**Background**

Science centres and university control labs teach feedback with a self-balancing reaction wheel cube: a small desk robot that stands on an edge or a corner by spinning wheels inside it. The operator runs a pool of cubes, lends them to groups and repairs them in its own workshop. Visitors pick the cubes up, nudge them and let them fall. Demand is 300 cubes a year.

**Goals**

- Balance on an edge and on a corner, and recover from a steady tilt of 5° on an edge.
- Get up without help from lying flat onto an edge, and from an edge onto a corner.
- Run for 1.5 hours on a charge while balancing with its lights on, at a mean of 3 W.
- Show the state of each wheel in coloured light.
- Take its commands from a phone over Wi-Fi.
- Let the workshop change the battery, a wheel, a motor or a board with hand tools and no soldering.

**Constraints**

- Edge length at most 110 mm and mass at most 600 g, so that one hand can hold it.
- It may be set down on any face, running, without a moving part touching the table.
- A thumb pressing on any face with 100 N must not push the frame onto a moving part.
- It must survive a flat drop of 100 mm onto a hard floor, and a fall from balance many times a day.
- It recharges in place through a USB-C socket at 5 V, which must accept a plug with a grip of 12.35 x 6.5 mm.
- One switch on the cube cuts all drives.
- Use is indoors, on dry tables, at room temperature.

# The design

**What the tricks demand**

1. **Size for 514 g.** The nominal mass is 470 g, but the pieces add up to about 514 g, so every load here uses 5.0 N.
   - Lifting one side off the table: 5.0 N x 43 mm = 0.22 N m from one wheel. The whole jump needs an estimated 0.265 N m.
   - Going from an edge to a corner: 0.15 N m from each of two wheels.
   - Holding 5° on the worst edge: 5.0 N x 77 mm x sin 5° = 0.034 N m.
   - Energy: 3 W x 1.5 h = 4.5 Wh.

**Where the wheels go**

2. **Three wheels, behind the three faces that meet at the standing corner.** Six wheels would be symmetrical, but three more drives of about 89 g bring the cube to some 780 g. With three, the centre of mass moves about 11 mm towards that corner, which shortens the lever for the jump. Jumping away from the wheels takes about 5.0 N x 56 mm = 0.28 N m just to lift, too much for a full jump. Every face still has two wheel sides to jump towards.

3. **A 100 mm cube with 70 mm wheels.** A rim reaches 35 mm from its axis, and the back of the next wheel lies 37 mm from the centre. A 76 mm wheel of the same depth would hit its neighbours.

4. **Wheels of 6061 aluminium with their mass in the rim.** A recess of 50 x 4.5 mm in the back takes the motor's cap. Filling it would add 24 g a wheel for under a fifth more inertia. At 7,000 rpm the rim runs at 26 m/s, a hoop stress of 2700 x 26² = 1.8 MPa. The slots are 2.6 mm wide, too narrow for a fingertip.

**How it jumps**

5. **Reverse the motor; no brake.** A friction brake stops a wheel quickly, but it needs three more actuators and pads that the workshop must replace. Reversing also uses the wheel's speed in both directions.

6. **Direct drive by a 28 mm outrunner.** A motor sized for balancing alone, at 0.04 N m, cannot lift the cube.
   - Peak: 25 A x 0.0136 N m/A, less 9% for saturation, = 0.31 N m, against 0.265 needed.
   - In 0.14 s that gives 0.043 N m s. With about 4 x 10⁻⁵ kg m² it changes the wheel's speed by some 10,000 rpm.
   - Lasting: 0.04 N m, against 0.034 needed.
   - Each of the two wheel screws, 6 mm off the axis, carries 0.31 / (2 x 0.006) = 26 N.
   - Two 4 x 8 x 3 mm bearings sit 10.3 mm apart, and the wheel overhangs them. If a drop stops within 1 mm, the 64 g of wheel and rotor load the outer bearing with about 85 N.

**A frame that keeps the axes square**

7. **One nylon cup carries all three motors.** A wheel sits outside its motor, so the motor cannot hang on its own face plate. Separate brackets would put joints between the axes. The PA12 cup has flats 23 mm from the centre and 4 mm walls, and opens away from the standing corner so that screws go in from inside. Four legs run from it to four of the cube's corners. The standing leg is thickest at its root, to keep the cup from turning in a fall.

8. **Six equal plates of 3 mm 7075 aluminium.** Each has two edge bars, so six plates give the twelve edges one bar each. The bars are 2.5 mm wide; nylon ones would bend about 40 times as far. The plates lie 0.3 mm below the corners, so only nylon touches the table. The wheels lie 5.5 mm below the corners and 2.2 mm behind the plate.

**Light, sensing and supply**

9. **A light ring round each wheel.** It is opal resin, 72.6 mm inside, which leaves 1.3 mm round the wheel. Neighbouring rings are mitred where they pass. Each LED board has 36 LEDs.

10. **An encoder behind each motor.** A magnet in the shaft's end faces a sensor board inside the cup, so nothing is added to the motor's outer side.

11. **A three-cell pack of 0.45 Ah.** It holds 11.1 V x 0.45 Ah = 5.0 Wh, of which 4.5 Wh can be drawn. At 95 C it can give 42 A, against 25 A in a jump. Balancing takes 1.2 W and the rings are held to a mean of 1.8 W. The pack lies in a nylon cradle on the back plate, between foam pads that give way if it swells.

12. **One main board behind the left plate.** It carries both controllers, one of them with Wi-Fi built in, the inertial sensor, the motor bridges, the charger and the switch. The USB-C socket sits on its outer side, where a plug's grip passes the battery cradle with 4.6 mm to spare; on the inner side the grip would strike it. Every lead ends in a plug. No lead crosses a moving joint, and the motor and ring leads are tied to the frame, clear of the wheels.

**Making, at 300 cubes a year**

- Cup, loose corners and battery holder: sintered from PA12 powder and tumbled. The cup has undercuts in many directions, which a mould would need many slides for.
- Face plates: routed, drilled and countersunk from sheet in one set-up, tumbled, anodised black.
- Wheels: rim, seat and bore turned in one chucking, so that they run true; then milled and anodised red.
- Light rings: printed in opal resin, with supports on the hidden back.
- Boards: FR4, etched and soldered.
- Pads: cut from self-adhesive foam.
- Bought: motors, magnets, bearings, battery, plugs, inserts, screws, standoffs and ties.

**Assembly**

1. Melt the inserts into cup, corners and holder.
2. Bond the magnets, screw the motors to the cup from inside, then fit the encoder boards, which partly cover the motor screws.
3. Plug in the encoders and screw on the wheels.
4. Fit the three plates with rings, each with one loose corner, and tie the ring leads to the legs.
5. Plug the signal leads while the main board is still 30 mm outside, then fit it with the last corner.
6. Plug in the motors through the open bottom and the battery through the open back. Close both.
7. Square the cube on a flat plate, tighten, calibrate the encoders and teach the balance points.

For service, four corner screws free the back plate with the battery. A wheel needs its plate off, that plate's ring unplugged and two more screws out. A new motor needs a magnet bonded in first. Spare motors and batteries are ordered with their plugs fitted, since the workshop would otherwise have to solder them on.

**Check against the brief**

- Edge at most 110 mm: met, 100 mm.
- Mass at most 600 g: met without the clear panels and larger pack called for below, about 514 g; together they may add 86 g at most.
- Recovery from 5°: met in torque without those additions, 0.034 of 0.04 N m; torque with them, and control, to be tested.
- Getting up: to be tested. It works only towards a wheel side, and the estimate holds down to 10.5 V, so a nearly empty cube balances but cannot jump. To reach its standing corner it must start on a wheel face. The brief grants none of these limits, so they stay open until the operator has been asked about them.
- 1.5 h at 3 W: to be tested. The 4.5 Wh just covers it, with nothing left for jumps or an ageing pack, so the cube needs a pack of more than 0.45 Ah, and a cradle to fit, before release. At full white the rings would cut it to half an hour.
- Coloured light for each wheel: met.
- Phone control: to be tested; one of the controllers has Wi-Fi built in.
- Repair without soldering: met, with spare motors and batteries ordered with their plugs fitted.
- Set down on any face: met, with the wheels 5.5 mm below the corners.
- Thumb at 100 N: to be tested; the estimate for contact is over 250 N.
- Drop of 100 mm: to be tested. The estimate is 24 of 48 MPa in the cup, while a wheel shifts 1.0 of its 1.3 mm. This is the tightest margin, and the bearings need the same test. The tolerances of cup, plates and rings must still be added to that shift; if they use up the last 0.3 mm, the rings and their LED boards need a larger bore.
- Repeated falls: to be tested, once the cup's stress in a fall has been worked out against the fatigue strength of sintered PA12.
- USB-C: met. The socket sits on the board's outer side, clear of the battery cradle; the board's edge is flush with the socket's mouth.
- One switch: met in the circuit, since it opens the one rail that feeds all three motors, but it is a small slide switch, not an emergency button. Its place on the board isn't in the model yet, and must let a finger reach it.
- Indoors, on dry tables, at room temperature: met; nylon, anodised aluminium and a lithium pack need no seal or heating there.

One hazard and one trade-off remain. The open frame lets a finger touch a smooth spinning wheel, so safety in visitors' hands is missed. Before the cube is released to visitors, clear panels must close the windows of all six plates, except at the USB-C socket and the switch, and the thumb load, mass, jump and 5° recovery must be checked again with them on. Where the panels sit and what holds them has to be worked out. Outside the plates there is only 0.3 mm below the corners. Behind them, a 1 mm polycarbonate sheet leaves 1.2 mm to the wheel, and a thumb at 100 N bends it about 1.7 mm in a 40 mm window, even with its edge clamped all round. Taller corners would make room outside, since the edge may grow by 10 mm, but they lengthen the levers for the jump. The model does not have these panels yet. The battery's place moves the balance point about 3 mm off the diagonal, which the controller must learn.

design.py (build123d, millimetres) builds the pieces and their assembly, and ends with product, the parts list, where each made piece names the folder of its shop programs. Its other words: bodies: what moves as one, the first standing still; joins: how the copies of a body hold; joints: a tree, each at 0 in the pose drawn; flexible: thin and springy; rocks: how it rocks; cables: drawn only; order: each copy with the way it comes from, and how far; show: about six seconds of the product at work; yearly: how many are made in a year; spec: the ratings, loads, sizes and flows of such a product; drives: what moves each axis; balances: it walks, flies, swims or balances. Part 1 of 2:

FILE: design.py
"""Self-balancing reaction wheel cube: three wheels behind the three faces that meet at the corner it stands on."""
from functools import cache
from math import asin, atan2, cos, degrees, hypot, radians, sin, sqrt, tan

from build123d import *


# Cube and corners. Heights are measured from the cube's centre, outward through a face.
EDGE = 100
HALF = EDGE / 2
LOBE_L, LOBE_W, LOBE_END_R, LOBE_ROOT_R = 14.5, 4.5, 2.5, 3.5
CORNER_EDGE_R, CORNER_BALL_R = 2, 20.5
LOBE_PLAY = 0.3

# Face plate: u runs along its two bars, v across them.
PLATE_T, PLATE_FACE = 3, 49.7
PLATE_SEAT = PLATE_FACE - PLATE_T
BAR_W, BAR_EDGE = 2.5, 48.7  # the bars stay 0.3 off the table when it stands on an edge
FORK_V = 6
CORNER_SCREW, BRACE_U, BRACE_V = 39.5, 29.5, 28.5
PAD_R, PAD_BLEND_R, WINDOW_R = 3.6, 2, 1.5
GUSSET_AT_ARM, GUSSET_AT_BAR = 36.2, 32.2
PLATE_HOLE_D, PLATE_SINK_D = 2.7, 5.6
CORNER_HOLES = [(u * CORNER_SCREW, v * CORNER_SCREW) for u in (1, -1) for v in (1, -1)]
BRACE_HOLES = [(u * BRACE_U, v * BRACE_V) for u in (1, -1) for v in (1, -1)]
# Heat-set inserts are drawn at their plain pilot, d + 1, which is the hole that their maker asks for. The knurl, 0.4 larger, melts into the hole's wall
INSERT_L, INSERT_WALL, INSERT_HOLE_L = 4, 0.5, 4.8

# Reaction wheel
WHEEL_D, WHEEL_T, WHEEL_FACE, WHEEL_CHAMFER = 70, 7.5, 44.5, 0.6
WHEEL_BORE, BORE_CHAMFER = 7, 0.3
WHEEL_RECESS_D, WHEEL_RECESS, WHEEL_RECESS_R = 50, 4.5, 1  # takes the rotor's cap and leaves the mass in the rim
SLOT_W, SLOT_WEB, SLOT_CHAMFER, SLOT_COUNT = 2.6, 1.7, 0.2, 3
SLOT_RINGS = [(22, 0), (9.6, 60)]  # radius, and the angle of the first web
WHEEL_SCREW_PITCH, WHEEL_HOLE_D, WHEEL_SINK_D = 12, 2.2, 4
WHEEL_HOLES = [(WHEEL_SCREW_PITCH / 2, 0), (-WHEEL_SCREW_PITCH / 2, 0)]
WHEEL_ANGLES = (55, -40, -70)  # top, right, front

# Motor: a 2309 outrunner, wound to order
MOTOR_D, MOTOR_H, MOTOR_BASE_T, CAN_FROM, CAP_T = 28, 18.5, 3.2, 5, 3.2
MOTOR_SEAT = WHEEL_FACE - WHEEL_T + WHEEL_RECESS - MOTOR_H
STATOR_D, STATOR_L, STATOR_TEETH, ROTOR_POLES, AIR_GAP, CAN_WALL = 23, 9, 12, 14, 0.2, 0.8
MOTOR_TUBE_D, SPIGOT_L, SPIGOT_PLAY, PILOT_L, PILOT_PLAY = 10, 1, 0.3, 1.5, 0.04
SHAFT_D, BEARING_D, BEARING_W, BEARING_AT = 4, 8, 3, (1.2, 11.5)
MOTOR_HOLES = [(9.5, 0), (0, 9.5), (-9.5, 0), (0, -9.5)]
MAGNET_D, MAGNET_T, MAGNET_SUNK = 4, 2, 0.8
LEAD_TURN, LEAD_H = 45, MOTOR_BASE_T / 2  # where its three leads leave the base

# Motor cup in the middle
HUB_WALL, HUB_FLAT, ROOM_FLAT, HUB_TRIM, HUB_RIM = 4, 17, 12, 20, -1.2
MOTOR_GRIP, M2_CLEAR_D, M2_HEAD_ROOM_D = 3, 2.4, 4.6  # the wall under a motor screw's head, its hole and its counterbore
LEG_FLAT, LEG_EDGE_R = 2.7, 1.2  # a three-sided section: axis to flat, and its edges
LEG_FROM, LEG_TO = 26, 67.5  # along the diagonal, from the cube's centre
ROOT, STAND_ROOT = (2, 42), (5, 64)  # by how much a leg swells at the cup, and where that ends: the standing leg keeps the cup from turning in a fall
TONGUE_W, TONGUE_L, TIE_AT, TIE_W, TIE_T, TIE_PLAY = 4.8, 7, 17, 2.5, 1, 0.5  # each motor's leads are tied to a tongue
TIE_HEAD, LEG_TIE_AT = (5, 4.7, 3.6), 44  # each ring's leads go once round a leg and are tied to it
STAND = (1, -1, 1)  # the corner that it balances on
LEGS = [STAND, (1, 1, 1), (1, -1, -1), (-1, -1, 1)]
FREE_CORNERS = [(-1, 1, 1), (1, 1, -1), (-1, -1, -1), (-1, 1, -1)]

# Encoder board behind each motor
BOARD_T = 1.6
ENCODER_TOP, ENCODER_SCREW, ENCODER_EAR_R, ENCODER_BODY, ENCODER_TURN = 17.8, 11.5, 3.4, (11, 14), 45
ENCODER_HOLES = [(ENCODER_SCREW, 0), (-ENCODER_SCREW, 0)]
ENCODER_SOCKET_AT = (0, 3.4)
BOARD_HOLE_D = 2.2

# Light ring and its LED board
RING_OD, RING_ID, RING_H, RING_ROUND = 85, 72.6, 4.5, 2.4
RING_LUG_R, RING_BLEND_R, RING_MITRE = 3.6, 10, 0.3
CHANNEL_ID, CHANNEL_OD, CHANNEL_H, RING_BOSS_R = 74.6, 82.6, 3.2, 2.7
LED_BOARD_OD, LED_BOARD_ID, LED_BOARD_T, LED_EAR_R = 82, 72.8, 0.8, 3.3
LED_CIRCLE_R, LED_STEP = 38.5, 9
LED_ANGLES = [angle for angle in range(0, 360, LED_STEP) if angle % 90 != 45]  # nine between each two screws
LED_SOCKET_R, LED_SOCKET_ANGLE, LED_TAB, LED_TAB_SHIFT = 39.9, 3.5 * LED_STEP, (7, 14), 2.3
LED_BACK = PLATE_SEAT - RING_H - LED_BOARD_T

# Main board: x runs to the back of the cube, y upward
MAIN_SIZE, MAIN_CORNER_R, NOTCH_W, NOTCH_FROM = 75, 8, 9.6, 44.5  # its round corners let it out between the cube's
WHEEL_RELIEF_W, WHEEL_RELIEF = 24, 2  # in its top and front edges, where a wheel's rim passes
USB_Y, USB_RELIEF_W, USB_RELIEF = -7.5, 16, 0.45  # its back edge is flush with the USB Type-C socket's mouth, for a plug's grip of 12.35 x 6.5
USB_W, USB_H, USB_L, USB_MOUTH, USB_MOUTH_L = 8.94, 3.2, 7.3, (8.34, 2.56), 6.2  # the socket, on the board's outer side
STANDOFF_D, STANDOFF_L = 3.2, 9
WASHER_D, WASHER_HOLE_D, WASHER_T = 5, 2.2, 0.3  # ISO 7089 M2: seats each standoff over the plate's larger hole
STANDOFF_SCREW_HEAD = 4.48  # ISO 10642 M2
MOTOR_SOCKETS = [(19, -31.5), (-19, -31.5), (0, -31.5)]  # top, right, front
ENCODER_SOCKETS = [(-6, 2), (-24, 2), (-15, 2)]
LIGHT_SOCKETS = [(-6, 9), (-15, 9), (-24, 9)]
BATTERY_SOCKET, BALANCE_SOCKET, THERMISTOR_SOCKET = (10.5, 3), (2.4, 5.6), (17, 3)

# Plugs and sockets: JST SH (1.0 pitch), JST XH (2.5 pitch), XT30 (5.0 pitch) and MR30 (3.5 pitch)
SH_PITCH, SH_T, SH_H, SH_NOSE_T, SH_NOSE_L, SH_MATED = 1, 2.9, 4.3, 1.9, 3.2, 6.3
XH_PITCH, XH_W, XH_T, XH_H, XH_WALL, XH_NOSE_L, XH_MATED = 2.5, 12.4, 5.75, 7, 0.8, 5, 9.8
XH_ROW, XH_HOLE_D, XH_PIN = 0.525, 0.95, 0.64  # its pins stand off its middle
XT_PITCH, XT_W, XT_T, XT_H, XT_NOSE_L, XT_MATED = 5, 10.2, 5.2, 8, 5, 15
MR_PITCH, MR_W = 3.5, 11
XT_HOLE_D, XT_PIN_D, TAIL_L = 1.8, 1.6, 3
GRIP = 0.04  # by which a plug is tight in its socket

# Battery and holder: x runs upward, y to the right, z = 0 is the back plate's inner side
BATTERY, BATTERY_R, BATTERY_X, BATTERY_PLAY = (21, 58, 16), 2, 6, 0.5
HOLDER_GAP, HOLDER_FLOOR, HOLDER_WALL = 1.4, 1.6, 1.6
HOLDER_ARM_W, HOLDER_ARM_T, HOLDER_LUG_R, HOLDER_LUG_H = 4, 4, 3.8, 5.8
HOLDER_SLOT, HOLDER_SLOT_Y, HOLDER_SLOT_Z = (17, 3.5), 10.5, -16
LEG_RELIEF_R = 7.5  # where a leg passes the cradle
LEAD_NOTCH_W, LEAD_NOTCH_Y, LEAD_NOTCH_Z, POWER_Z, BALANCE_Z, THERMISTOR_Z = 7, 24, -10.5, -13, -16, -18
FOAM, FOAM_T, FOAM_SQUEEZED, FOAM_Y = (17, 10), 2, 1.4, 20  # under the pack's ends and under each strap; they give way if it swells
STRAP_W, STRAP_T, STRAP_Y, STRAP_PLAY = 3.6, 1, 6.5, 0.5
CRADLE = [size + 2 * (BATTERY_PLAY + HOLDER_WALL) for size in BATTERY[:2]]
FLOOR_Z = -HOLDER_GAP - HOLDER_FLOOR
STRAP_Z = FLOOR_Z - BATTERY[2] - 2 * FOAM_SQUEEZED  # the straps bear on the walls here, which stand proud of the pack
HOLDER_DEPTH = STRAP_T - STRAP_Z

PHASE_D, POWER_D, SIGNAL_D = 1.4, 2, 0.8  # leads over their insulation: 22, 18 and 28 AWG
RIBBON_PITCH = SIGNAL_D + 0.1
BUNDLE_AT = (-6, -7, -20)  # the slack of the six signal leads is tied here

UP, DOWN = (Align.CENTER, Align.CENTER, Align.MIN), (Align.CENTER, Align.CENTER, Align.MAX)
X, Y, Z = Vector(1, 0, 0), Vector(0, 1, 0), Vector(0, 0, 1)


def polar(radius, angle):
    return radius * cos(radians(angle)), radius * sin(radians(angle))


def near(sketch, u, v):
    """The sketch's corners at (u, v) and at its mirror images."""
    return [p for p in sketch.vertices() if hypot(abs(p.X) - u, abs(p.Y) - v) < 0.01]


def on_pads(sketch, radius):
    """The sketch's corners on circles round the four brace screws."""
    return [p for p in sketch.vertices() if abs(hypot(abs(p.X) - BRACE_U, abs(p.Y) - BRACE_V) - radius) < 0.01 and abs(abs(p.Y) - BRACE_V) > 0.01]


def arm_edge(u, side):
    """The point at u on a diagonal arm's edge; side 1 is toward the bar."""
    slope = (BRACE_V - FORK_V) / BRACE_U
    return u, FORK_V + slope * u + side * BAR_W / 2 * hypot(1, slope)


def plate_outline():
    lug, shoulder, bar_inside = HALF - LOBE_W - LOBE_PLAY, HALF - LOBE_L - LOBE_PLAY, BAR_EDGE - BAR_W
    with BuildSketch() as outline:
        Polygon((0, 0), (BAR_W / 2, 0), arm_edge(BAR_W / 2, -1), arm_edge(lug, -1), (lug, lug), (shoulder, lug), (shoulder, BAR_EDGE), (0, BAR_EDGE), align=None)
        Polygon(arm_edge(0, 1), arm_edge(GUSSET_AT_ARM, 1), (GUSSET_AT_BAR, bar_inside), (0, bar_inside), align=None, mode=Mode.SUBTRACT)
        mirror(about=Plane.YZ)
        mirror(about=Plane.XZ)
        with Locations(*BRACE_HOLES):
            Circle(PAD_R)
        fillet(on_pads(outline, PAD_R), PAD_BLEND_R)
        for place, radius in ((arm_edge(0, 1), WINDOW_R), (arm_edge(BAR_W / 2, -1), WINDOW_R), (arm_edge(GUSSET_AT_ARM, 1), WINDOW_R),
                              ((GUSSET_AT_BAR, bar_inside), WINDOW_R), (arm_edge(lug, -1), WINDOW_R),
                              ((lug, lug), LOBE_ROOT_R - LOBE_PLAY), ((shoulder, lug), LOBE_END_R + LOBE_PLAY)):
            fillet(near(outline, *place), radius)
    return outline.sketch


def make_face_plate():
    with BuildPart() as plate:
        extrude(plate_outline(), amount=PLATE_T, dir=-Z)
        with Locations(*CORNER_HOLES, *BRACE_HOLES):
            CounterSinkHole(PLATE_HOLE_D / 2, PLATE_SINK_D / 2, counter_sink_angle=90)
    return plate.part


@cache
def make_corner():
    """The cube's vertex is the origin. Each of the three plates lies in a seat between two lobes."""
    seat, screw = HALF - PLATE_SEAT, HALF - CORNER_SCREW
    with BuildSketch() as recess:
        Polygon((-LOBE_W, -LOBE_W), (-LOBE_L, -LOBE_W), (-LOBE_L, 1), (-HALF, 1), (-HALF, -HALF), (1, -HALF), (1, -LOBE_L), (-LOBE_W, -LOBE_L), align=None)
        fillet(near(recess, LOBE_W, LOBE_W), LOBE_ROOT_R)
        fillet(near(recess, LOBE_L, LOBE_W) + near(recess, LOBE_W, LOBE_L), LOBE_END_R)
    with BuildPart() as corner:
        Box(LOBE_L, LOBE_L, LOBE_L, align=Align.MAX)
        fillet([edge for edge in corner.edges() if edge.center().length < LOBE_L], CORNER_EDGE_R)
        Sphere(CORNER_BALL_R, rotation=(-45, 35, 0), mode=Mode.INTERSECT)
        for face in (Plane.XY, Plane.YZ, Plane.ZX):
            extrude(face * recess.sketch, amount=seat, dir=-face.z_dir, mode=Mode.SUBTRACT)
            with Locations(face.offset(-seat)), Locations((-screw, -screw)):
                Hole(2.5 / 2 + INSERT_WALL, INSERT_HOLE_L)
    return corner.part


def corner_place(signs):
    x, y, z = signs
    return Plane(Vector(signs) * HALF, x_dir=(x, 0, 0) if x * z == y else (0, y, 0), z_dir=(0, 0, z)).location


DIAGONAL = Plane((0, 0, 0), (1, 1, -2), (1, 1, 1))


def leg_section(swell=0):
    with BuildSketch() as section:
        RegularPolygon(LEG_FLAT + swell, 3, major_radius=False)
        fillet(section.vertices(), LEG_EDGE_R + swell)
    return section.sketch


def leg_body(swell, root_to):
    """z runs outward along the cube's diagonal, from its centre."""
    with BuildPart() as leg:
        loft([Pos(0, 0, LEG_FROM) * leg_section(swell), Pos(0, 0, root_to) * leg_section()])
        extrude(Pos(0, 0, root_to) * leg_section(), amount=LEG_TO - root_to)
    return leg.part


def leg_place(signs):
    return Pos(Vector(signs) * -HALF) * corner_place(signs) * DIAGONAL.location


# Each face's x runs along its plate's bars, so that every edge of the cube gets one bar.
TOP, RIGHT, FRONT = Plane((0, 0, 0), X, Z), Plane((0, 0, 0), -Y, X), Plane((0, 0, 0), Z, -Y)
LEFT, BACK, BOTTOM = Plane((0, 0, 0), Y, -X), Plane((0, 0, 0), Z, Y), Plane((0, 0, 0), X, -Z)
WHEEL_FACES = [TOP, RIGHT, FRONT]
FACES = [*WHEEL_FACES, LEFT, BACK, BOTTOM]


def faceted_ball(half, flat):
    """A cube with its twelve edges bevelled down to square flats."""
    with BuildSketch() as octagon:
        Rectangle(2 * half, 2 * half)
        chamfer(octagon.vertices(), half - flat)
    with BuildPart() as ball:
        extrude(octagon.sketch, amount=half, both=True)
        for plane in (Plane.YZ, Plane.ZX):
            extrude(plane * octagon.sketch, amount=half, both=True, mode=Mode.INTERSECT)
    return ball.part


def tie_place(face):
    return face.offset(MOTOR_SEAT).location * Rot(0, 0, LEAD_TURN) * Pos(0, TIE_AT)


def make_motor_cup():
    """Its origin is the cube's centre. It opens away from the standing corner, carries a motor on each of three flats, and ends in four of the cube's corners."""
    inside = MOTOR_SEAT - HUB_WALL
    shell, room, corner = faceted_ball(MOTOR_SEAT, HUB_FLAT), faceted_ball(inside, ROOM_FLAT), make_corner()
    legs = [leg_place(signs) * leg_body(*(STAND_ROOT if signs == STAND else ROOT)) for signs in LEGS]
    with BuildPart() as tongue:
        Box(TONGUE_W, TONGUE_L, HUB_WALL, align=DOWN)
        Box(TONGUE_W, TIE_W + TIE_PLAY, LEAD_H - PHASE_D / 2, align=UP)  # a saddle under the leads
        with Locations((0, TONGUE_L / 2, 0)):
            Box(TONGUE_W + 2 * TIE_T, (TONGUE_L - TIE_W) / 2 - TIE_PLAY, HUB_WALL, align=(Align.CENTER, Align.MAX, Align.MAX))  # a lip keeps the tie on
    with BuildPart() as cup:
        add(shell)
        split(bisect_by=Plane((0, 0, 0), z_dir=STAND).offset(HUB_RIM))
        for face in WHEEL_FACES:
            split(bisect_by=face.offset(-HUB_TRIM))
        add(legs)
        add(room, mode=Mode.SUBTRACT)
        with Locations(*map(corner_place, LEGS)):
            add(corner)
        for face in WHEEL_FACES:
            with Locations(face.offset(MOTOR_SEAT)):
                CounterSinkHole((MOTOR_TUBE_D + SPIGOT_PLAY) / 2, MOTOR_TUBE_D / 2 + 0.4, HUB_WALL + 1, 90)
                with Locations(*MOTOR_HOLES):
                    Hole(M2_CLEAR_D / 2, HUB_WALL + 1)
            with Locations(face.offset(MOTOR_SEAT - MOTOR_GRIP)), Locations(*MOTOR_HOLES):
                Cylinder(M2_HEAD_ROOM_D / 2, HUB_WALL, align=DOWN, mode=Mode.SUBTRACT)
            with Locations(face.offset(ENCODER_TOP).location * Rot(0, 0, ENCODER_TURN)), Locations(*ENCODER_HOLES):
                Cylinder(3, inside - ENCODER_TOP + 1, align=UP)
                Cylinder(2 / 2 + INSERT_WALL, MOTOR_SEAT - ENCODER_TOP, align=UP, mode=Mode.SUBTRACT)
            with Locations(tie_place(face)):
                Box(TONGUE_W + 2 * (TIE_T + TIE_PLAY), TIE_W + 2 * TIE_PLAY, 2 * HUB_WALL + 4, mode=Mode.SUBTRACT)
                add(tongue.part)
    return cup.part


def slot_arcs():
    """Radius, first angle and sweep of each slot's centre line."""
    for radius, web in SLOT_RINGS:
        end = degrees(asin((SLOT_W + SLOT_WEB) / 2 / radius))
        for k in range(SLOT_COUNT):
            yield radius, web + k * 360 / SLOT_COUNT + end, 360 / SLOT_COUNT - 2 * end


def make_reaction_wheel():
    """Its outer face is z = 0."""
    rim, bore, seat = WHEEL_D / 2, WHEEL_BORE / 2, WHEEL_RECESS - WHEEL_T
    arcs = [CenterArc((0, 0), *arc) for arc in slot_arcs()]
    with BuildPart() as wheel:
        with BuildSketch(Plane.XZ) as section:
            Polygon((bore, 0), (bore, seat), (WHEEL_RECESS_D / 2, seat), (WHEEL_RECESS_D / 2, -WHEEL_T), (rim, -WHEEL_T), (rim, 0), align=None)
            fillet(near(section, WHEEL_RECESS_D / 2, -seat), WHEEL_RECESS_R)
            chamfer(near(section, WHEEL_RECESS_D / 2, WHEEL_T) + section.vertices().group_by(Axis.X)[-1], WHEEL_CHAMFER)
            chamfer(section.vertices().group_by(Axis.X)[0], BORE_CHAMFER)
        revolve(axis=Axis.Z)
        with BuildSketch():
            for arc in arcs:
                SlotArc(arc, SLOT_W)
        extrude(amount=-WHEEL_T, mode=Mode.SUBTRACT)
        chamfer(wheel.edges(Select.LAST).group_by(Axis.Z)[-1], SLOT_CHAMFER)
        with Locations(*WHEEL_HOLES):
            CounterSinkHole(WHEEL_HOLE_D / 2, WHEEL_SINK_D / 2, counter_sink_angle=90)
    return wheel.part


def make_light_ring():
    """z = 0 lies against the plate. The LEDs shine into a channel in its back."""
    back = PLATE_SEAT - RING_H
    with BuildPart() as ring:
        with BuildSketch() as outline:
            Circle(RING_OD / 2)
            with Locations(*BRACE_HOLES):
                Circle(RING_LUG_R)
            fillet(on_pads(outline, RING_LUG_R), RING_BLEND_R)
            Circle(RING_ID / 2, mode=Mode.SUBTRACT)
        extrude(amount=-RING_H)
        fillet(ring.edges().group_by(Axis.Z)[-1], RING_ROUND)
        for level in (0, -RING_H):  # mitred where it passes the next ring
            with BuildSketch(Plane.XY.offset(level)):
                Rectangle(2 * (back + RING_H + level - RING_MITRE), 2 * (back + RING_H + level - RING_MITRE))
        loft(mode=Mode.INTERSECT)
        with BuildSketch(Plane.XZ) as channel:
            with Locations(((CHANNEL_ID + CHANNEL_OD) / 4, -RING_H)):
                Rectangle((CHANNEL_OD - CHANNEL_ID) / 2, CHANNEL_H, align=(Align.CENTER, Align.MIN))
            fillet(channel.vertices().group_by(Axis.Y)[-1], RING_ROUND - 1)
        revolve(axis=Axis.Z, mode=Mode.SUBTRACT)
        with Locations(Plane.XY.offset(-RING_H)), Locations(*BRACE_HOLES):
            Cylinder(RING_BOSS_R, CHANNEL_H + 0.2, align=UP)
        with Locations(*BRACE_HOLES):
            Hole(PLATE_HOLE_D / 2)
    return ring.part


def make_led_board():
    with BuildPart() as board:
        with BuildSketch() as outline:
            Circle(LED_BOARD_OD / 2)
            with Locations(*BRACE_HOLES):
                Circle(LED_EAR_R)
            with Locations(Rot(0, 0, LED_SOCKET_ANGLE) * Pos(LED_SOCKET_R, LED_TAB_SHIFT)):  # carries the socket
                RectangleRounded(*LED_TAB, 1)
            fillet([p for p in outline.vertices() if abs(hypot(p.X, p.Y) - LED_BOARD_OD / 2) < 0.01 and abs(p.Y) > 1], 1)
            Circle(LED_BOARD_ID / 2, mode=Mode.SUBTRACT)
            with Locations(*BRACE_HOLES):
                Circle(PLATE_HOLE_D / 2, mode=Mode.SUBTRACT)
        extrude(amount=LED_BOARD_T)
    return board.part


def make_encoder_board():
    with BuildPart() as board:
        with BuildSketch() as outline:
            Rectangle(*ENCODER_BODY)
            SlotCenterToCenter(2 * ENCODER_SCREW, 2 * ENCODER_EAR_R)
            fillet(near(outline, ENCODER_BODY[0] / 2, ENCODER_BODY[1] / 2) + near(outline, ENCODER_BODY[0] / 2, ENCODER_EAR_R), 1.5)
            with Locations(*ENCODER_HOLES):
                Circle(BOARD_HOLE_D / 2, mode=Mode.SUBTRACT)
        extrude(amount=BOARD_T)
    return board.part


def make_main_board():
    with BuildPart() as board:
        with BuildSketch():
            RectangleRounded(MAIN_SIZE, MAIN_SIZE, MAIN_CORNER_R)
            with Locations(Rot(0, 0, 135) * Pos(NOTCH_FROM + NOTCH_W / 2, 0)):  # a corner's leg passes here
                RectangleRounded(NOTCH_W, NOTCH_W, 1, mode=Mode.SUBTRACT)
            with Locations((0, MAIN_SIZE / 2), Pos(-MAIN_SIZE / 2, 0) * Rot(0, 0, 90)):
                RectangleRounded(WHEEL_RELIEF_W, 2 * WHEEL_RELIEF, 1, mode=Mode.SUBTRACT)
            with Locations((MAIN_SIZE / 2 - USB_RELIEF, USB_Y)):
                RectangleRounded(USB_RELIEF_W, USB_RELIEF_W, 1, align=(Align.MIN, Align.CENTER), mode=Mode.SUBTRACT)
            offset(amount=-0.8)
            offset(amount=0.8)  # rounds the notches' horns
            with Locations(*BRACE_HOLES):
                Circle(BOARD_HOLE_D / 2, mode=Mode.SUBTRACT)
            with Locations(*MOTOR_SOCKETS), GridLocations(MR_PITCH, 0, 3, 1):
                Circle(XT_HOLE_D / 2, mode=Mode.SUBTRACT)
            with Locations(BATTERY_SOCKET), GridLocations(0, XT_PITCH, 1, 2):
                Circle(XT_HOLE_D / 2, mode=Mode.SUBTRACT)
            with Locations(BALANCE_SOCKET), Locations((-XH_ROW, 0)), GridLocations(0, XH_PITCH, 1, 4):
                Circle(XH_HOLE_D / 2, mode=Mode.SUBTRACT)
        extrude(amount=BOARD_T)
    return board.part


def make_battery_holder():
    with BuildPart() as holder:
        with BuildSketch(Plane.XY.offset(-HOLDER_GAP)):
            for side in (1, -1):
                with Locations((0, side * BRACE_V)):
                    Rectangle(2 * BRACE_U, HOLDER_ARM_W)
                SlotCenterPoint((-BRACE_U / 2, side * (BRACE_V + FORK_V) / 2), (-BRACE_U, side * BRACE_V), HOLDER_ARM_W)
        extrude(amount=-HOLDER_ARM_T)
        with BuildSketch(Plane.XY.offset(-HOLDER_GAP)), Locations((BATTERY_X, 0)):
            RectangleRounded(*CRADLE, HOLDER_WALL + 0.5)
        extrude(amount=HOLDER_GAP - HOLDER_DEPTH)
        with BuildSketch(Plane.XY.offset(FLOOR_Z)), Locations((BATTERY_X, 0)):
            RectangleRounded(CRADLE[0] - 2 * HOLDER_WALL, CRADLE[1] - 2 * HOLDER_WALL, 0.5)
        extrude(amount=-HOLDER_DEPTH, mode=Mode.SUBTRACT)
        with BuildSketch(Plane.YZ.offset(BATTERY_X)), Locations((HOLDER_SLOT_Y, HOLDER_SLOT_Z), (-HOLDER_SLOT_Y, HOLDER_SLOT_Z)):
            RectangleRounded(*HOLDER_SLOT, 1)
        extrude(amount=CRADLE[0], both=True, mode=Mode.SUBTRACT)
        with BuildSketch(Plane.YZ.offset(BATTERY_X)), Locations((LEAD_NOTCH_Y, -HOLDER_DEPTH)):  # the battery's leads leave here
            RectangleRounded(LEAD_NOTCH_W, 2 * (HOLDER_DEPTH + LEAD_NOTCH_Z), 1)
        extrude(amount=-CRADLE[0], mode=Mode.SUBTRACT)
        with Locations((BATTERY_X, STRAP_Y, STRAP_Z), (BATTERY_X, -STRAP_Y, STRAP_Z)):  # a notch keeps each strap in its place
            Box(CRADLE[0], STRAP_W + 2 * STRAP_PLAY, STRAP_T, align=DOWN, mode=Mode.SUBTRACT)
        with Locations(Pos(0, 0, -PLATE_SEAT) * DIAGONAL.location):
            Cylinder(LEG_RELIEF_R, LEG_TO, align=UP, mode=Mode.SUBTRACT)
        with Locations(*BRACE_HOLES):
            Cylinder(HOLDER_LUG_R, HOLDER_LUG_H, align=DOWN)
            Hole(2.5 / 2 + INSERT_WALL, INSERT_HOLE_L)
            Hole(1, HOLDER_LUG_H)
    return holder.part


def make_battery_pad():
    with BuildPart() as pad:
        with BuildSketch():
            RectangleRounded(*FOAM, 2)
        extrude(amount=FOAM_T)
    return pad.part


# Bought parts

def make_motor_base():
    with BuildPart() as base:
        Cylinder(MOTOR_D / 2, MOTOR_BASE_T, align=UP)
        chamfer(base.edges().filter_by(GeomType.CIRCLE), 0.4)
        with Locations((0, 0, -SPIGOT_L)):
            Cylinder(MOTOR_TUBE_D / 2, SPIGOT_L + BEARING_AT[1] + BEARING_W, align=UP)
        chamfer(base.edges().group_by(Axis.Z)[0], 0.3)
        Hole(BEARING_D / 2)
        with Locations(*MOTOR_HOLES):
            Hole(2 / 2)
        with BuildSketch(), PolarLocations(9.3, 4, 45):
            SlotOverall(7, 4, rotation=90)
        extrude(amount=MOTOR_BASE_T, mode=Mode.SUBTRACT)
    return base.part


def make_motor_stator():
    with BuildPart() as stator:
        with BuildSketch(Plane.XY.offset(CAN_FROM)):
            Circle(STATOR_D / 2)
            Circle(STATOR_D / 2 - 0.8, mode=Mode.SUBTRACT)
            with PolarLocations(STATOR_D / 2, STATOR_TEETH, 180 / STATOR_TEETH):
                Rectangle(3, 1.4, mode=Mode.SUBTRACT)
            Circle(MOTOR_TUBE_D / 2 + 1.4)
        extrude(amount=STATOR_L)
        with Locations((0, 0, (MOTOR_BASE_T + MOTOR_H - CAP_T) / 2)), PolarLocations(8.5, STATOR_TEETH):
            Box(4.6, 3, MOTOR_H - CAP_T - MOTOR_BASE_T - 0.8)  # the coils
        Hole(MOTOR_TUBE_D / 2)
    return stator.part


def make_motor_bearing():
    with BuildPart() as bearing:
        Cylinder(BEARING_D / 2, BEARING_W, align=UP)
        Hole(SHAFT_D / 2)
    return bearing.part


def make_motor_rotor():
    can_inside, cap = MOTOR_D / 2 - CAN_WALL, MOTOR_H - CAP_T
    shaft, collar, pilot = SHAFT_D / 2 - 0.02, SHAFT_D / 2 + 0.8, (WHEEL_BORE - PILOT_PLAY) / 2
    with BuildPart() as rotor:
        with BuildSketch(Plane.XZ):
            Polygon((0, 0), (MAGNET_D / 2 + 0.02, 0), (MAGNET_D / 2 + 0.02, -MAGNET_SUNK), (collar, -MAGNET_SUNK), (collar, BEARING_AT[0]), (shaft, BEARING_AT[0]),
                    (shaft, BEARING_AT[1] + BEARING_W), (collar, BEARING_AT[1] + BEARING_W), (collar, cap), (can_inside, cap), (can_inside, CAN_FROM),
                    (MOTOR_D / 2, CAN_FROM), (MOTOR_D / 2, cap + 0.2), (MOTOR_D / 2 - 0.3, cap + 0.5), (MOTOR_D / 2 - 0.3, MOTOR_H - 0.5), (MOTOR_D / 2 - 0.8, MOTOR_H),
                    (pilot, MOTOR_H), (pilot, MOTOR_H + PILOT_L - 0.3), (pilot - 0.3, MOTOR_H + PILOT_L), (0, MOTOR_H + PILOT_L), align=None)
        revolve(axis=Axis.Z)
        with Locations((0, 0, CAN_FROM)), PolarLocations(STATOR_D / 2 + AIR_GAP, ROTOR_POLES):
            Box(1.6, 4, STATOR_L, align=(Align.MIN, Align.CENTER, Align.MIN))  # the magnets
        with Locations((0, 0, MOTOR_H)), Locations(*WHEEL_HOLES):
            Hole(2 / 2, CAP_T)
    return rotor.part


def make_encoder_magnet():
    with BuildPart() as magnet:
        Cylinder(MAGNET_D / 2, MAGNET_T, align=UP)
        chamfer(magnet.edges().filter_by(GeomType.CIRCLE), 0.15)
    return magnet.part


def countersunk_screw(d, length, head, key):
    with BuildPart() as screw:
        with BuildSketch(Plane.XZ):
            Polygon((0, 0), (0, -length), (0.4 * d, -length), (d / 2, 0.1 * d - length), (d / 2, (d - head) / 2), (head / 2, 0), align=None)
        revolve(axis=Axis.Z)
        with BuildSketch():
            RegularPolygon(key / 2, 6, major_radius=False)
        extrude(amount=-0.45 * d, mode=Mode.SUBTRACT)
    return screw.part


def make_plate_screw():
    return countersunk_screw(2.5, 6, PLATE_SINK_D, 1.5)


def make_ring_screw():
    return countersunk_screw(2.5, 12, PLATE_SINK_D, 1.5)


def make_standoff_screw():
    return countersunk_screw(2, 6, STANDOFF_SCREW_HEAD, 1.3)


def make_wheel_screw():
    return countersunk_screw(2, 6, WHEEL_SINK_D, 1.3)


def make_pan_screw():
    """ISO 7045 M2x6."""
    with BuildPart() as screw:
        with BuildSketch(Plane.XZ):
            Polygon((0, -6), (0.76, -6), (1, -5.76), (1, 0), (2, 0), (2, 0.72), (1.2, 1.6), (0, 1.6), align=None)
        revolve(axis=Axis.Z)
        with Locations((0, 0, 1.6)), PolarLocations(0, 2, 0, 180):
            Box(2, 0.5, 1, align=DOWN, mode=Mode.SUBTRACT)
    return screw.part


def make_standoff_washer():
    with BuildPart() as washer:
        Cylinder(WASHER_D / 2, WASHER_T, align=UP)
        Hole(WASHER_HOLE_D / 2)
    return washer.part


def make_ring_nut():
    """ISO 10511 M2.5."""
    flats, height, bevel, collar = 5, 2, 0.3, 0.75
    with BuildPart() as nut:
        with BuildSketch():
            RegularPolygon(flats / 2, 6, major_radius=False)
        extrude(amount=height)
        with BuildSketch(Plane.XZ):
            Polygon((2.5 / 2, 0), (flats / 2, 0), (3, bevel), (3, height - bevel), (flats / 2, height), (2.5 / 2, height), align=None)
        revolve(axis=Axis.Z, mode=Mode.INTERSECT)
        with Locations((0, 0, height)):
            Cone(2.35, 2, collar, align=UP)  # holds the nylon ring
        Hole(2.5 / 2)
    return nut.part


def insert(d):
    with BuildPart() as sleeve:
        Cylinder(d / 2 + INSERT_WALL, INSERT_L, align=DOWN)
        Hole(d / 2)
    return sleeve.part


def make_plate_insert():
    return insert(2.5)


def make_small_insert():
    return insert(2)


def make_standoff():
    with BuildPart() as standoff:
        with BuildSketch():
            Circle(STANDOFF_D / 2)
            with PolarLocations(STANDOFF_D / 2 + 0.05, 14):
                Circle(0.2, mode=Mode.SUBTRACT)  # straight knurl
            Circle(2 / 2, mode=Mode.SUBTRACT)
        extrude(amount=STANDOFF_L)
    return standoff.part


def sh_nose(pins, grip=0):
    """The section by which an SH plug enters its socket, with its two keys."""
    with BuildSketch() as nose:
        Rectangle(pins * SH_PITCH + 0.4 + grip, SH_NOSE_T + grip)
        with Locations((0, -SH_NOSE_T / 4)):
            Rectangle(pins * SH_PITCH + 1 + grip, SH_NOSE_T / 2 + grip)
    return nose.sketch


def sh_socket(pins):
    """Its mouth looks along z."""
    with BuildPart() as socket:
        Box(pins * SH_PITCH + 2, SH_T, SH_H, align=UP)
        extrude(Plane.XY.offset(SH_H) * sh_nose(pins), amount=SH_NOSE_L, dir=-Z, mode=Mode.SUBTRACT)
    return socket.part


def sh_plug(pins):
    """Drawn as mated with a socket that stands on z = 0."""
    with BuildPart() as plug:
        with Locations((0, 0, SH_H)):
            Box(pins * SH_PITCH + 2, SH_T - 0.2, SH_MATED - SH_H, align=UP)
        extrude(Plane.XY.offset(SH_H) * sh_nose(pins, GRIP), amount=SH_NOSE_L, dir=-Z)
    return plug.part


def make_encoder_socket():
    return sh_socket(5)


def make_encoder_plug():
    return sh_plug(5)


def make_light_socket():
    return sh_socket(3)


def make_light_plug():
    return sh_plug(3)


def make_thermistor_socket():
    return sh_socket(2)


def make_thermistor_plug():
    return sh_plug(2)


def xh_nose(grip=0):
    """The section by which an XH plug enters its socket, with its two guide ribs."""
    with BuildSketch() as nose:
        Rectangle(XH_W - 2 * XH_WALL + grip, XH_T - 2 * XH_WALL + grip)
        with Locations((0, XH_T / 2 - XH_WALL)), GridLocations(3 * XH_PITCH, 0, 2, 1):
            Rectangle(1 + grip, 2 * XH_WALL)
    return nose.sketch


def make_balance_socket():
    with BuildPart() as socket:
        Box(XH_W, XH_T, XH_H, align=UP)
        extrude(Plane.XY.offset(XH_H) * xh_nose(), amount=XH_NOSE_L, dir=-Z, mode=Mode.SUBTRACT)
        with Locations((0, XH_ROW)), GridLocations(XH_PITCH, 0, 4, 1):
            Box(XH_PIN, XH_PIN, TAIL_L, align=DOWN)
    return socket.part


def make_balance_plug():
    with BuildPart() as plug:
        with Locations((0, 0, XH_H)):
            Box(XH_W, XH_T - 2 * XH_WALL, XH_MATED - XH_H, align=UP)
        extrude(Plane.XY.offset(XH_H) * xh_nose(GRIP), amount=XH_NOSE_L, dir=-Z)
    return plug.part


def power_section(width, wall):
    """Square at one end and bevelled at the other, so that it fits one way only."""
    with BuildSketch() as section:
        Rectangle(width - 2 * wall, XT_T - 2 * wall)
        chamfer(section.vertices().group_by(Axis.X)[0], 1.5 - wall / 2)
    return section.sketch


def power_socket(width, pitch, pins):
    with BuildPart() as socket:
        extrude(power_section(width, 0), amount=XT_H)
        extrude(Plane.XY.offset(XT_H) * power_section(width, 0.6), amount=XT_NOSE_L, dir=-Z, mode=Mode.SUBTRACT)
        with GridLocations(pitch, 0, pins, 1):
            Cylinder(XT_PIN_D / 2, TAIL_L, align=DOWN)
    return socket.part


def power_plug(width):
    with BuildPart() as plug:
        extrude(Plane.XY.offset(XT_H) * power_section(width, 0), amount=XT_MATED - XT_H)
        extrude(Plane.XY.offset(XT_H) * power_section(width, 0.6 - GRIP / 2), amount=XT_NOSE_L, dir=-Z)
    return plug.part


def make_motor_socket():
    return power_socket(MR_W, MR_PITCH, 3)


def make_motor_plug():
    return power_plug(MR_W)


def make_battery_socket():
    return power_socket(XT_W, XT_PITCH, 2)


def make_battery_plug():
    return power_plug(XT_W)


def make_usb_socket():
    """It stands on z = 0. Its mouth is at x = 0 and looks along x."""
    with BuildPart() as socket:
        with BuildSketch(Plane.YZ), Locations((0, USB_H / 2)):
            RectangleRounded(USB_W, USB_H, 1.5)
        extrude(amount=-USB_L)
        with BuildSketch(Plane.YZ), Locations((0, USB_H / 2)):
            SlotOverall(*USB_MOUTH)
        extrude(amount=-USB_MOUTH_L, mode=Mode.SUBTRACT)
        with Locations((-USB_L / 2, 0, USB_H / 2)):
            Box(USB_L - 1, 6.7, 0.7)  # the tongue
    return socket.part


def make_battery():
    with BuildPart() as battery:
        Box(*BATTERY, align=DOWN)
        fillet(battery.edges(), BATTERY_R)
    return battery.part


def make_battery_strap():
    """A releasable tie, drawn closed round the cradle's walls."""
    wall, height = CRADLE[0] / 2, -HOLDER_GAP - STRAP_Z
    with BuildPart() as strap:
        with BuildSketch(Plane.XZ), Locations((0, STRAP_Z + height / 2)):
            RectangleRounded(CRADLE[0] + 2 * STRAP_T, height + 2 * STRAP_T, STRAP_T)
            Rectangle(CRADLE[0], height, mode=Mode.SUBTRACT)
        extrude(amount=STRAP_W / 2, both=True)
        with Locations((wall + STRAP_T / 2, 0, -9)):
            Box(4.5, STRAP_W + 2.4, 6, align=(Align.MIN, Align.CENTER, Align.CENTER))
    return strap.part


def make_lead_tie():
    """Drawn closed round a tongue and three leads, with its head on the side away from the rotor."""
    top = LEAD_H + PHASE_D / 2
    with BuildPart() as tie:
        with BuildSketch(Plane.XZ):
            with Locations((0, (top - HUB_WALL) / 2)):
                RectangleRounded(TONGUE_W + 2 * TIE_T, top + HUB_WALL + 2 * TIE_T, TIE_T)
                Rectangle(TONGUE_W, top + HUB_WALL, mode=Mode.SUBTRACT)
        extrude(amount=TIE_W / 2, both=True)
        with Locations((0, 0, -HUB_WALL - TIE_T / 2)):
            Box(*TIE_HEAD, align=DOWN)
    return tie.part


def make_leg_tie():
    """Drawn closed round a leg, and round three leads on the flat that looks along -x."""
    leg = leg_section()
    with BuildSketch() as loop:
        add(leg)
        with Locations((-LEG_FLAT, 0)):
            RectangleRounded(2 * SIGNAL_D, 4 * RIBBON_PITCH, SIGNAL_D / 2)
    with BuildPart() as tie:
        with BuildSketch():
            offset(loop.sketch, amount=TIE_T)
            add(loop.sketch, mode=Mode.SUBTRACT)
        extrude(amount=TIE_W / 2, both=True)
        with Locations(Rot(0, 0, -60) * Pos(LEG_FLAT + TIE_T / 2, 0) * Rot(0, 90, 0) * Rot(0, 0, 90)):
            Box(*TIE_HEAD, align=UP)
    return tie.part


def make_bundle_tie():
    """Drawn closed round six ribbons of leads, which run along z."""
    width, height = 5 * RIBBON_PITCH, 6 * RIBBON_PITCH
    with BuildPart() as tie:
        with BuildSketch():
            RectangleRounded(width + 2 * TIE_T, height + 2 * TIE_T, TIE_T)
            Rectangle(width, height, mode=Mode.SUBTRACT)
        extrude(amount=TIE_W / 2, both=True)
        with Locations(Pos(0, -(height + TIE_T) / 2) * Rot(90, 0, 0)):
            Box(*TIE_HEAD, align=UP)
    return tie.part


# Places

CENTRE = Pos(0, 0, HALF)
FLIP = Rot(180, 0, 0)


def on(face, height, u=0, v=0):
    return CENTRE * face.location * Pos(u, v, height)

ROTORS = [on(face, 0) * Rot(0, 0, angle) for face, angle in zip(WHEEL_FACES, WHEEL_ANGLES)]
ENCODERS = [on(face, ENCODER_TOP - BOARD_T) * Rot(0, 0, ENCODER_TURN) for face in WHEEL_FACES]
MAIN = CENTRE * Plane((STANDOFF_L + WASHER_T - PLATE_SEAT, 0, 0), Y, X).location
HOLDER = on(BACK, PLATE_SEAT)
ENCODER_PORTS = [place * Pos(*ENCODER_SOCKET_AT, -SH_T / 2) * Rot(-90, 0, 0) * Pos(0, 0, -SH_H / 2) for place in ENCODERS]
RING_PORTS = [on(face, LED_BACK, *polar(LED_SOCKET_R, LED_SOCKET_ANGLE)) * Rot(0, 0, LED_SOCKET_ANGLE + 90) * FLIP for face in WHEEL_FACES]
MAIN_MOTOR_PORTS, MAIN_ENCODER_PORTS, MAIN_LIGHT_PORTS = ([MAIN * Pos(*at, BOARD_T) for at in row] for row in (MOTOR_SOCKETS, ENCODER_SOCKETS, LIGHT_SOCKETS))
BATTERY_PORT, BALANCE_PORT, THERMISTOR_PORT = (MAIN * Pos(*at, BOARD_T) * Rot(0, 0, 90) for at in (BATTERY_SOCKET, BALANCE_SOCKET, THERMISTOR_SOCKET))
LEG_TIES = [on(face, 0) * Plane((0, 0, 0), (-2, 1, 1), (1, 1, 1)).location * Pos(0, 0, LEG_TIE_AT) for face in WHEEL_FACES]
BUNDLE = CENTRE * Plane(BUNDLE_AT, Y, X).location

if __name__ == "__main__":
    plate, corner, wheel, ring = make_face_plate(), make_corner(), make_reaction_wheel(), make_light_ring()
    led_board, encoder_board = make_led_board(), make_encoder_board()
    base, stator, bearing, rotor, magnet = make_motor_base(), make_motor_stator(), make_motor_bearing(), make_motor_rotor(), make_encoder_magnet()
    plate_screw, ring_screw, standoff_screw, wheel_screw, pan_screw = make_plate_screw(), make_ring_screw(), make_standoff_screw(), make_wheel_screw(), make_pan_screw()
    nut, plate_insert, small_insert, standoff, strap = make_ring_nut(), make_plate_insert(), make_small_insert(), make_standoff(), make_battery_strap()
    encoder_socket, encoder_plug, light_socket, light_plug = make_encoder_socket(), make_encoder_plug(), make_light_socket(), make_light_plug()
    motor_socket, motor_plug, washer, pad, tie, leg_tie = make_motor_socket(), make_motor_plug(), make_standoff_washer(), make_battery_pad(), make_lead_tie(), make_leg_tie()
    assembly = Compound(children=[
        CENTRE * make_motor_cup(),  # Motor cup-1
        *[CENTRE * corner_place(signs) * corner for signs in FREE_CORNERS],  # Corner
        *[on(face, PLATE_FACE) * plate for face in FACES],  # Face plate
        *[on(face, PLATE_SEAT, *at) * plate_insert for face in FACES for at in CORNER_HOLES],  # Plate insert
        *[HOLDER * Pos(*at) * plate_insert for at in BRACE_HOLES],  # Plate insert
        *[on(face, PLATE_FACE, *at) * plate_screw for face in FACES for at in CORNER_HOLES],  # Plate screw, thread lock
        *[on(BACK, PLATE_FACE, *at) * plate_screw for at in BRACE_HOLES],  # Plate screw, thread lock
        *[on(face, MOTOR_SEAT) * base for face in WHEEL_FACES],  # Motor base
        *[on(face, MOTOR_SEAT) * stator for face in WHEEL_FACES],  # Motor stator
        *[on(face, MOTOR_SEAT + z) * bearing for face in WHEEL_FACES for z in BEARING_AT],  # Motor bearing
        *[place * Pos(0, 0, MOTOR_SEAT) * rotor for place in ROTORS],  # Motor rotor
        *[place * Pos(0, 0, MOTOR_SEAT - MAGNET_T) * magnet for place in ROTORS],  # Encoder magnet
        *[on(face, MOTOR_SEAT - MOTOR_GRIP, *at) * FLIP * pan_screw for face in WHEEL_FACES for at in MOTOR_HOLES],  # Motor screw, thread lock
        *[CENTRE * tie_place(face) * tie for face in WHEEL_FACES],  # Lead tie
        *[place * leg_tie for place in LEG_TIES],  # Leg tie
        BUNDLE * make_bundle_tie(),  # Bundle tie-1
        *[place * Pos(0, 0, WHEEL_FACE) * wheel for place in ROTORS],  # Reaction wheel
        *[place * Pos(*at, WHEEL_FACE) * wheel_screw for place in ROTORS for at in WHEEL_HOLES],  # Wheel screw, thread lock
        *[place * Pos(*at, BOARD_T) * FLIP * small_insert for place in ENCODERS for at in ENCODER_HOLES],  # Small insert
        *[place * encoder_board for place in ENCODERS],  # Encoder board
        *[place * Pos(*at) * FLIP * pan_screw for place in ENCODERS for at in ENCODER_HOLES],  # Board screw, thread lock
        *[on(face, PLATE_SEAT) * ring for face in WHEEL_FACES],  # Light ring
        *[on(face, LED_BACK) * led_board for face in WHEEL_FACES],  # LED board
        *[on(face, PLATE_FACE, *at) * ring_screw for face in WHEEL_FACES for at in BRACE_HOLES],  # Ring screw
        *[on(face, LED_BACK, *at) * FLIP * nut for face in WHEEL_FACES for at in BRACE_HOLES],  # Ring nut
        MAIN * make_main_board(),  # Main board-1
        *[MAIN * Pos(*at, -STANDOFF_L) * standoff for at in BRACE_HOLES],  # Standoff
        *[MAIN * Pos(*at, -STANDOFF_L - WASHER_T) * washer for at in BRACE_HOLES],  # Standoff washer
        *[MAIN * Pos(*at, BOARD_T) * pan_screw for at in BRACE_HOLES],  # Board screw, thread lock
        *[on(LEFT, PLATE_FACE - (PLATE_SINK_D - STANDOFF_SCREW_HEAD) / 2, *at) * standoff_screw for at in BRACE_HOLES],  # Standoff screw, thread lock
        HOLDER * make_battery_holder(),  # Battery holder-1
        *[HOLDER * Pos(BATTERY_X, side * y, z) * pad for y, z in ((FOAM_Y, FLOOR_Z - FOAM_T), (STRAP_Y, STRAP_Z)) for side in (1, -1)],  # Battery pad
        HOLDER * Pos(BATTERY_X, 0, FLOOR_Z - FOAM_SQUEEZED) * make_battery(),  # Battery-1
        *[HOLDER * Pos(BATTERY_X, side * STRAP_Y) * strap for side in (1, -1)],  # Battery strap
        *[port * encoder_socket for port in ENCODER_PORTS],  # Encoder side socket
        *[port * encoder_socket for port in MAIN_ENCODER_PORTS],  # Encoder socket
        *[port * encoder_plug for port in ENCODER_PORTS + MAIN_ENCODER_PORTS],  # Encoder plug
        *[port * light_socket for port in RING_PORTS + MAIN_LIGHT_PORTS],  # Light socket
        *[port * light_plug for port in RING_PORTS + MAIN_LIGHT_PORTS],  # Light plug
        *[port * motor_socket for port in MAIN_MOTOR_PORTS],  # Motor socket
        *[port * motor_plug for port in MAIN_MOTOR_PORTS],  # Motor plug
        BATTERY_PORT * make_battery_socket(),  # Battery socket-1
        BATTERY_PORT * make_battery_plug(),  # Battery plug-1
        BALANCE_PORT * make_balance_socket(),  # Balance socket-1
        BALANCE_PORT * make_balance_plug(),  # Balance plug-1
        THERMISTOR_PORT * make_thermistor_socket(),  # Thermistor socket-1
        THERMISTOR_PORT * make_thermistor_plug(),  # Thermistor plug-1
        MAIN * Pos(MAIN_SIZE / 2 - USB_RELIEF, USB_Y) * FLIP * make_usb_socket(),  # USB socket-1
    ])


# Leads

def run(start, corners, end, radius):
    """Points and directions along a lead that bends with one radius at each corner."""
    points, out = [start, *corners, end], []
    for before, corner, after in zip(points, points[1:], points[2:]):
        a, b = (corner - before).normalized(), (after - corner).normalized()
        half = radians(a.get_angle(b)) / 2
        out += [(corner - a * radius * tan(half), a), (corner + (b - a).normalized() * radius * (1 / cos(half) - 1), (a + b).normalized()), (corner + b * radius * tan(half), b)]
    return [(start, out[0][1]), *out, (end, out[-1][1])]


def ribbon(start, corners, end, side, d, radius, keyed):
    """Point, direction and the step from wire to wire along a ribbon, which twists evenly from one port to the next. It lies either way up in a tie, but one way only in a keyed plug."""
    (first, first_pitch), (last, last_pitch) = start, end
    path = run(first.position, corners, last.position, radius)
    sides, gone = [side.normalized()], [0]
    for (p, _), (q, way) in zip(path, path[1:]):
        sides.append((sides[-1] - way * sides[-1].dot(way)).normalized())
        gone.append(gone[-1] + (q - p).length)
    angle = degrees(atan2(sides[-1].cross(last.x_axis.direction).dot(path[-1][1]), sides[-1].dot(last.x_axis.direction)))
    twist = (angle + 90) % 180 - 90
    over, clear = angle - twist if keyed else 0, gone[3]  # if it would arrive upside down, it turns over after its first bend, clear of the bundle
    turns = [twist * s / gone[-1] + over * max(0, s - clear) / (gone[-1] - clear) for s in gone]
    return [(p, way, side.rotate(Axis((0, 0, 0), way), turn) * max(d + 0.05, first_pitch - s / 8, last_pitch - (gone[-1] - s) / 8))
            for (p, way), side, s, turn in zip(path, sides, gone, turns)]


def leads(d, colours, port, *stretches, pin_to_pin=False):
    """Wires side by side from a port, round each stretch's corners to its port. A port, which may be a tie, is a place and a pitch: the wires lie along its x and leave along its z."""
    middle = (len(colours) - 1) / 2
    path = [(None, None, port[0].x_axis.direction)]
    for corners, end in stretches:
        path[-1:] = ribbon(port, corners, end, path[-1][2], d, (4 + middle) * d, keyed=pin_to_pin and end is stretches[-1][1])
        port = end
    return [{"d": d, "finish": f"{colour} rubber", "through": [["frame", [round(c, 2) for c in p + side * (k - middle)], [round(c, 3) for c in way]] for p, way, side in path]}
            for k, colour in enumerate(colours)]


def ahead(port, distance):
    return (port[0] * Pos(0, 0, distance)).position


def way(name, start, end, origin=CENTRE):
    """A stretch of WAYS: straight out of one port, round its corners, and straight into the next."""
    out, *corners, back = WAYS[name]
    return [ahead(start, out), *((origin * Pos(p)).position for p in corners), ahead(end, back)], end


# From the cube's centre, and the turn round a leg from that leg's tie
WAYS = {
    "top motor": [11, (-23, 21, -8), (-14, 20, -20), 11],
    "right motor": [15, (33, 7, -26), (6, -21, -26), 2],
    "front motor": [20, (-6, -16, -28), 5],
    "round the leg": [3, (-4, -8, 7), (7, 0, 9), (1, 5, 17), (-3, 5, 8), -4],
    "top encoder": [10, (4, -2, -22), 4],
    "top encoder to board": [-17, (-20, 6, -19), 5],
    "right encoder": [7, 10],
    "right encoder to board": [-16, (-31, -23, -27), 10],
    "front encoder": [18, (-4, -24, -22), 9],
    "front encoder to board": [-7, (-16, -19, -23), 5],
    "top ring": [5, (32, 22, 7), (17, 22, 0), 8],
    "top ring to board": [-3, (-17, -12, -20), 5],
    "right ring": [6, (5, -33, -29), (-8, -26, -20), 9],
    "right ring to board": [-19, (-24, -11, -5), 8],
    "front ring": [4, (-21, -17, 26), (-22, -5, 12), (-1, -6, -11), 8],
    "front ring to board": [-4, (-15, -11, -11), (-20, -16, -3), 4],
    "power": [6, (14, 28, -22), 30],
    "balance": [8, (17, 19, -15), (-12, 3, -14), 4],
    "thermistor": [5, (23, 25, -15), 37],
}
LAYERS = {"top encoder": 0, "front encoder": 1, "right encoder": 2, "top ring": 3, "right ring": 4, "front ring": 5}  # in the bundle, from below
SIDES = ["top", "right", "front"]


def mated(port, height, pitch):
    return port * Pos(0, 0, height), pitch


def through_bundle(name, start, socket):
    """A signal lead is long enough to be plugged with the main board held 30 off its place; the bundle takes up that slack."""
    tie = (BUNDLE * Pos(0, (LAYERS[name] - 2.5) * RIBBON_PITCH), RIBBON_PITCH)
    return way(name, start, tie), way(f"{name} to board", tie, mated(socket, SH_MATED, SH_PITCH))


def phase_leads(k):
    motor = (on(WHEEL_FACES[k], MOTOR_SEAT + LEAD_H) * Rot(0, 0, LEAD_TURN) * Rot(-90, 0, 0) * Pos(0, 0, MOTOR_D / 2), PHASE_D)
    return leads(PHASE_D, ["black"] * 3, motor, way(f"{SIDES[k]} motor", motor, mated(MAIN_MOTOR_PORTS[k], XT_MATED, MR_PITCH)))


def encoder_leads(k):
    plug = mated(ENCODER_PORTS[k], SH_MATED, SH_PITCH)
    return leads(SIGNAL_D, ["black"] * 5, plug, *through_bundle(f"{SIDES[k]} encoder", plug, MAIN_ENCODER_PORTS[k]), pin_to_pin=True)


def light_leads(k):
    plug, tie = mated(RING_PORTS[k], SH_MATED, SH_PITCH), (LEG_TIES[k] * Pos(-LEG_FLAT - SIGNAL_D / 2, 0) * Rot(0, 0, 90) * FLIP, RIBBON_PITCH)
    return leads(SIGNAL_D, ["black"] * 3, plug, way("round the leg", plug, tie, LEG_TIES[k]), *through_bundle(f"{SIDES[k]} ring", tie, MAIN_LIGHT_PORTS[k]), pin_to_pin=True)


def battery_leads():
    """They are long enough to be plugged through the open back, before the holder goes in."""
    pack = HOLDER * Pos(BATTERY_X - BATTERY[0] / 2, LEAD_NOTCH_Y) * Rot(0, -90, 0) * Rot(0, 0, 90)
    power, balance, thermistor = ((pack * Pos(0, -z), pitch) for z, pitch in ((POWER_Z, POWER_D + 0.4), (BALANCE_Z, SH_PITCH), (THERMISTOR_Z, SH_PITCH)))
    return [*leads(POWER_D, ("red", "black"), power, way("power", power, mated(BATTERY_PORT, XT_MATED, XT_PITCH))),
            *leads(SIGNAL_D, ("black", "black", "yellow", "red"), balance, way("balance", balance, mated(BALANCE_PORT, XH_MATED, XH_PITCH))),
            *leads(SIGNAL_D, ("black", "black"), thermistor, way("thermistor", thermistor, mated(THERMISTOR_PORT, SH_MATED, SH_PITCH)))]


def harness():
    return [lead for k in range(3) for lead in phase_leads(k) + encoder_leads(k) + light_leads(k)] + battery_leads()


# Order of assembly

def copies(name, first, count=1):
    return [f"{name}-{first + k}" for k in range(count)]


def put(what, way, travel=30):
    return {"put": what, "from": list(way), "travel": travel}


def owner(face, at):
    """The piece that holds the insert under a corner screw."""
    signs = tuple(1 if c > 0 else -1 for c in face.from_local_coords((*at, 1)))
    return "Motor cup-1" if signs in LEGS else f"Corner-{FREE_CORNERS.index(signs) + 1}"


CORNER_SEATS = [(4 * f + k + 1, face, owner(face, at)) for f, face in enumerate(FACES) for k, at in enumerate(CORNER_HOLES)]


def inserts_of(piece):
    return [put(names, face.z_dir, 15) for face in FACES if (names := [f"Plate insert-{n}" for n, side, holder in CORNER_SEATS if side is face and holder == piece])]


def close_face(f, what, corners=()):
    """A plate goes on, then the loose corners that it is the first to carry, then its corner screws."""
    steps = [put([what], FACES[f].z_dir, 60)]
    for n, way in corners:
        steps += [{"group": f"corner {n}", "steps": [{"put": [f"Corner-{n}"]}, *inserts_of(f"Corner-{n}")]}, put([f"@corner {n}"], way)]
    return [*steps, put(copies("Plate screw, thread lock", 4 * f + 1, 4), FACES[f].z_dir, 15)]
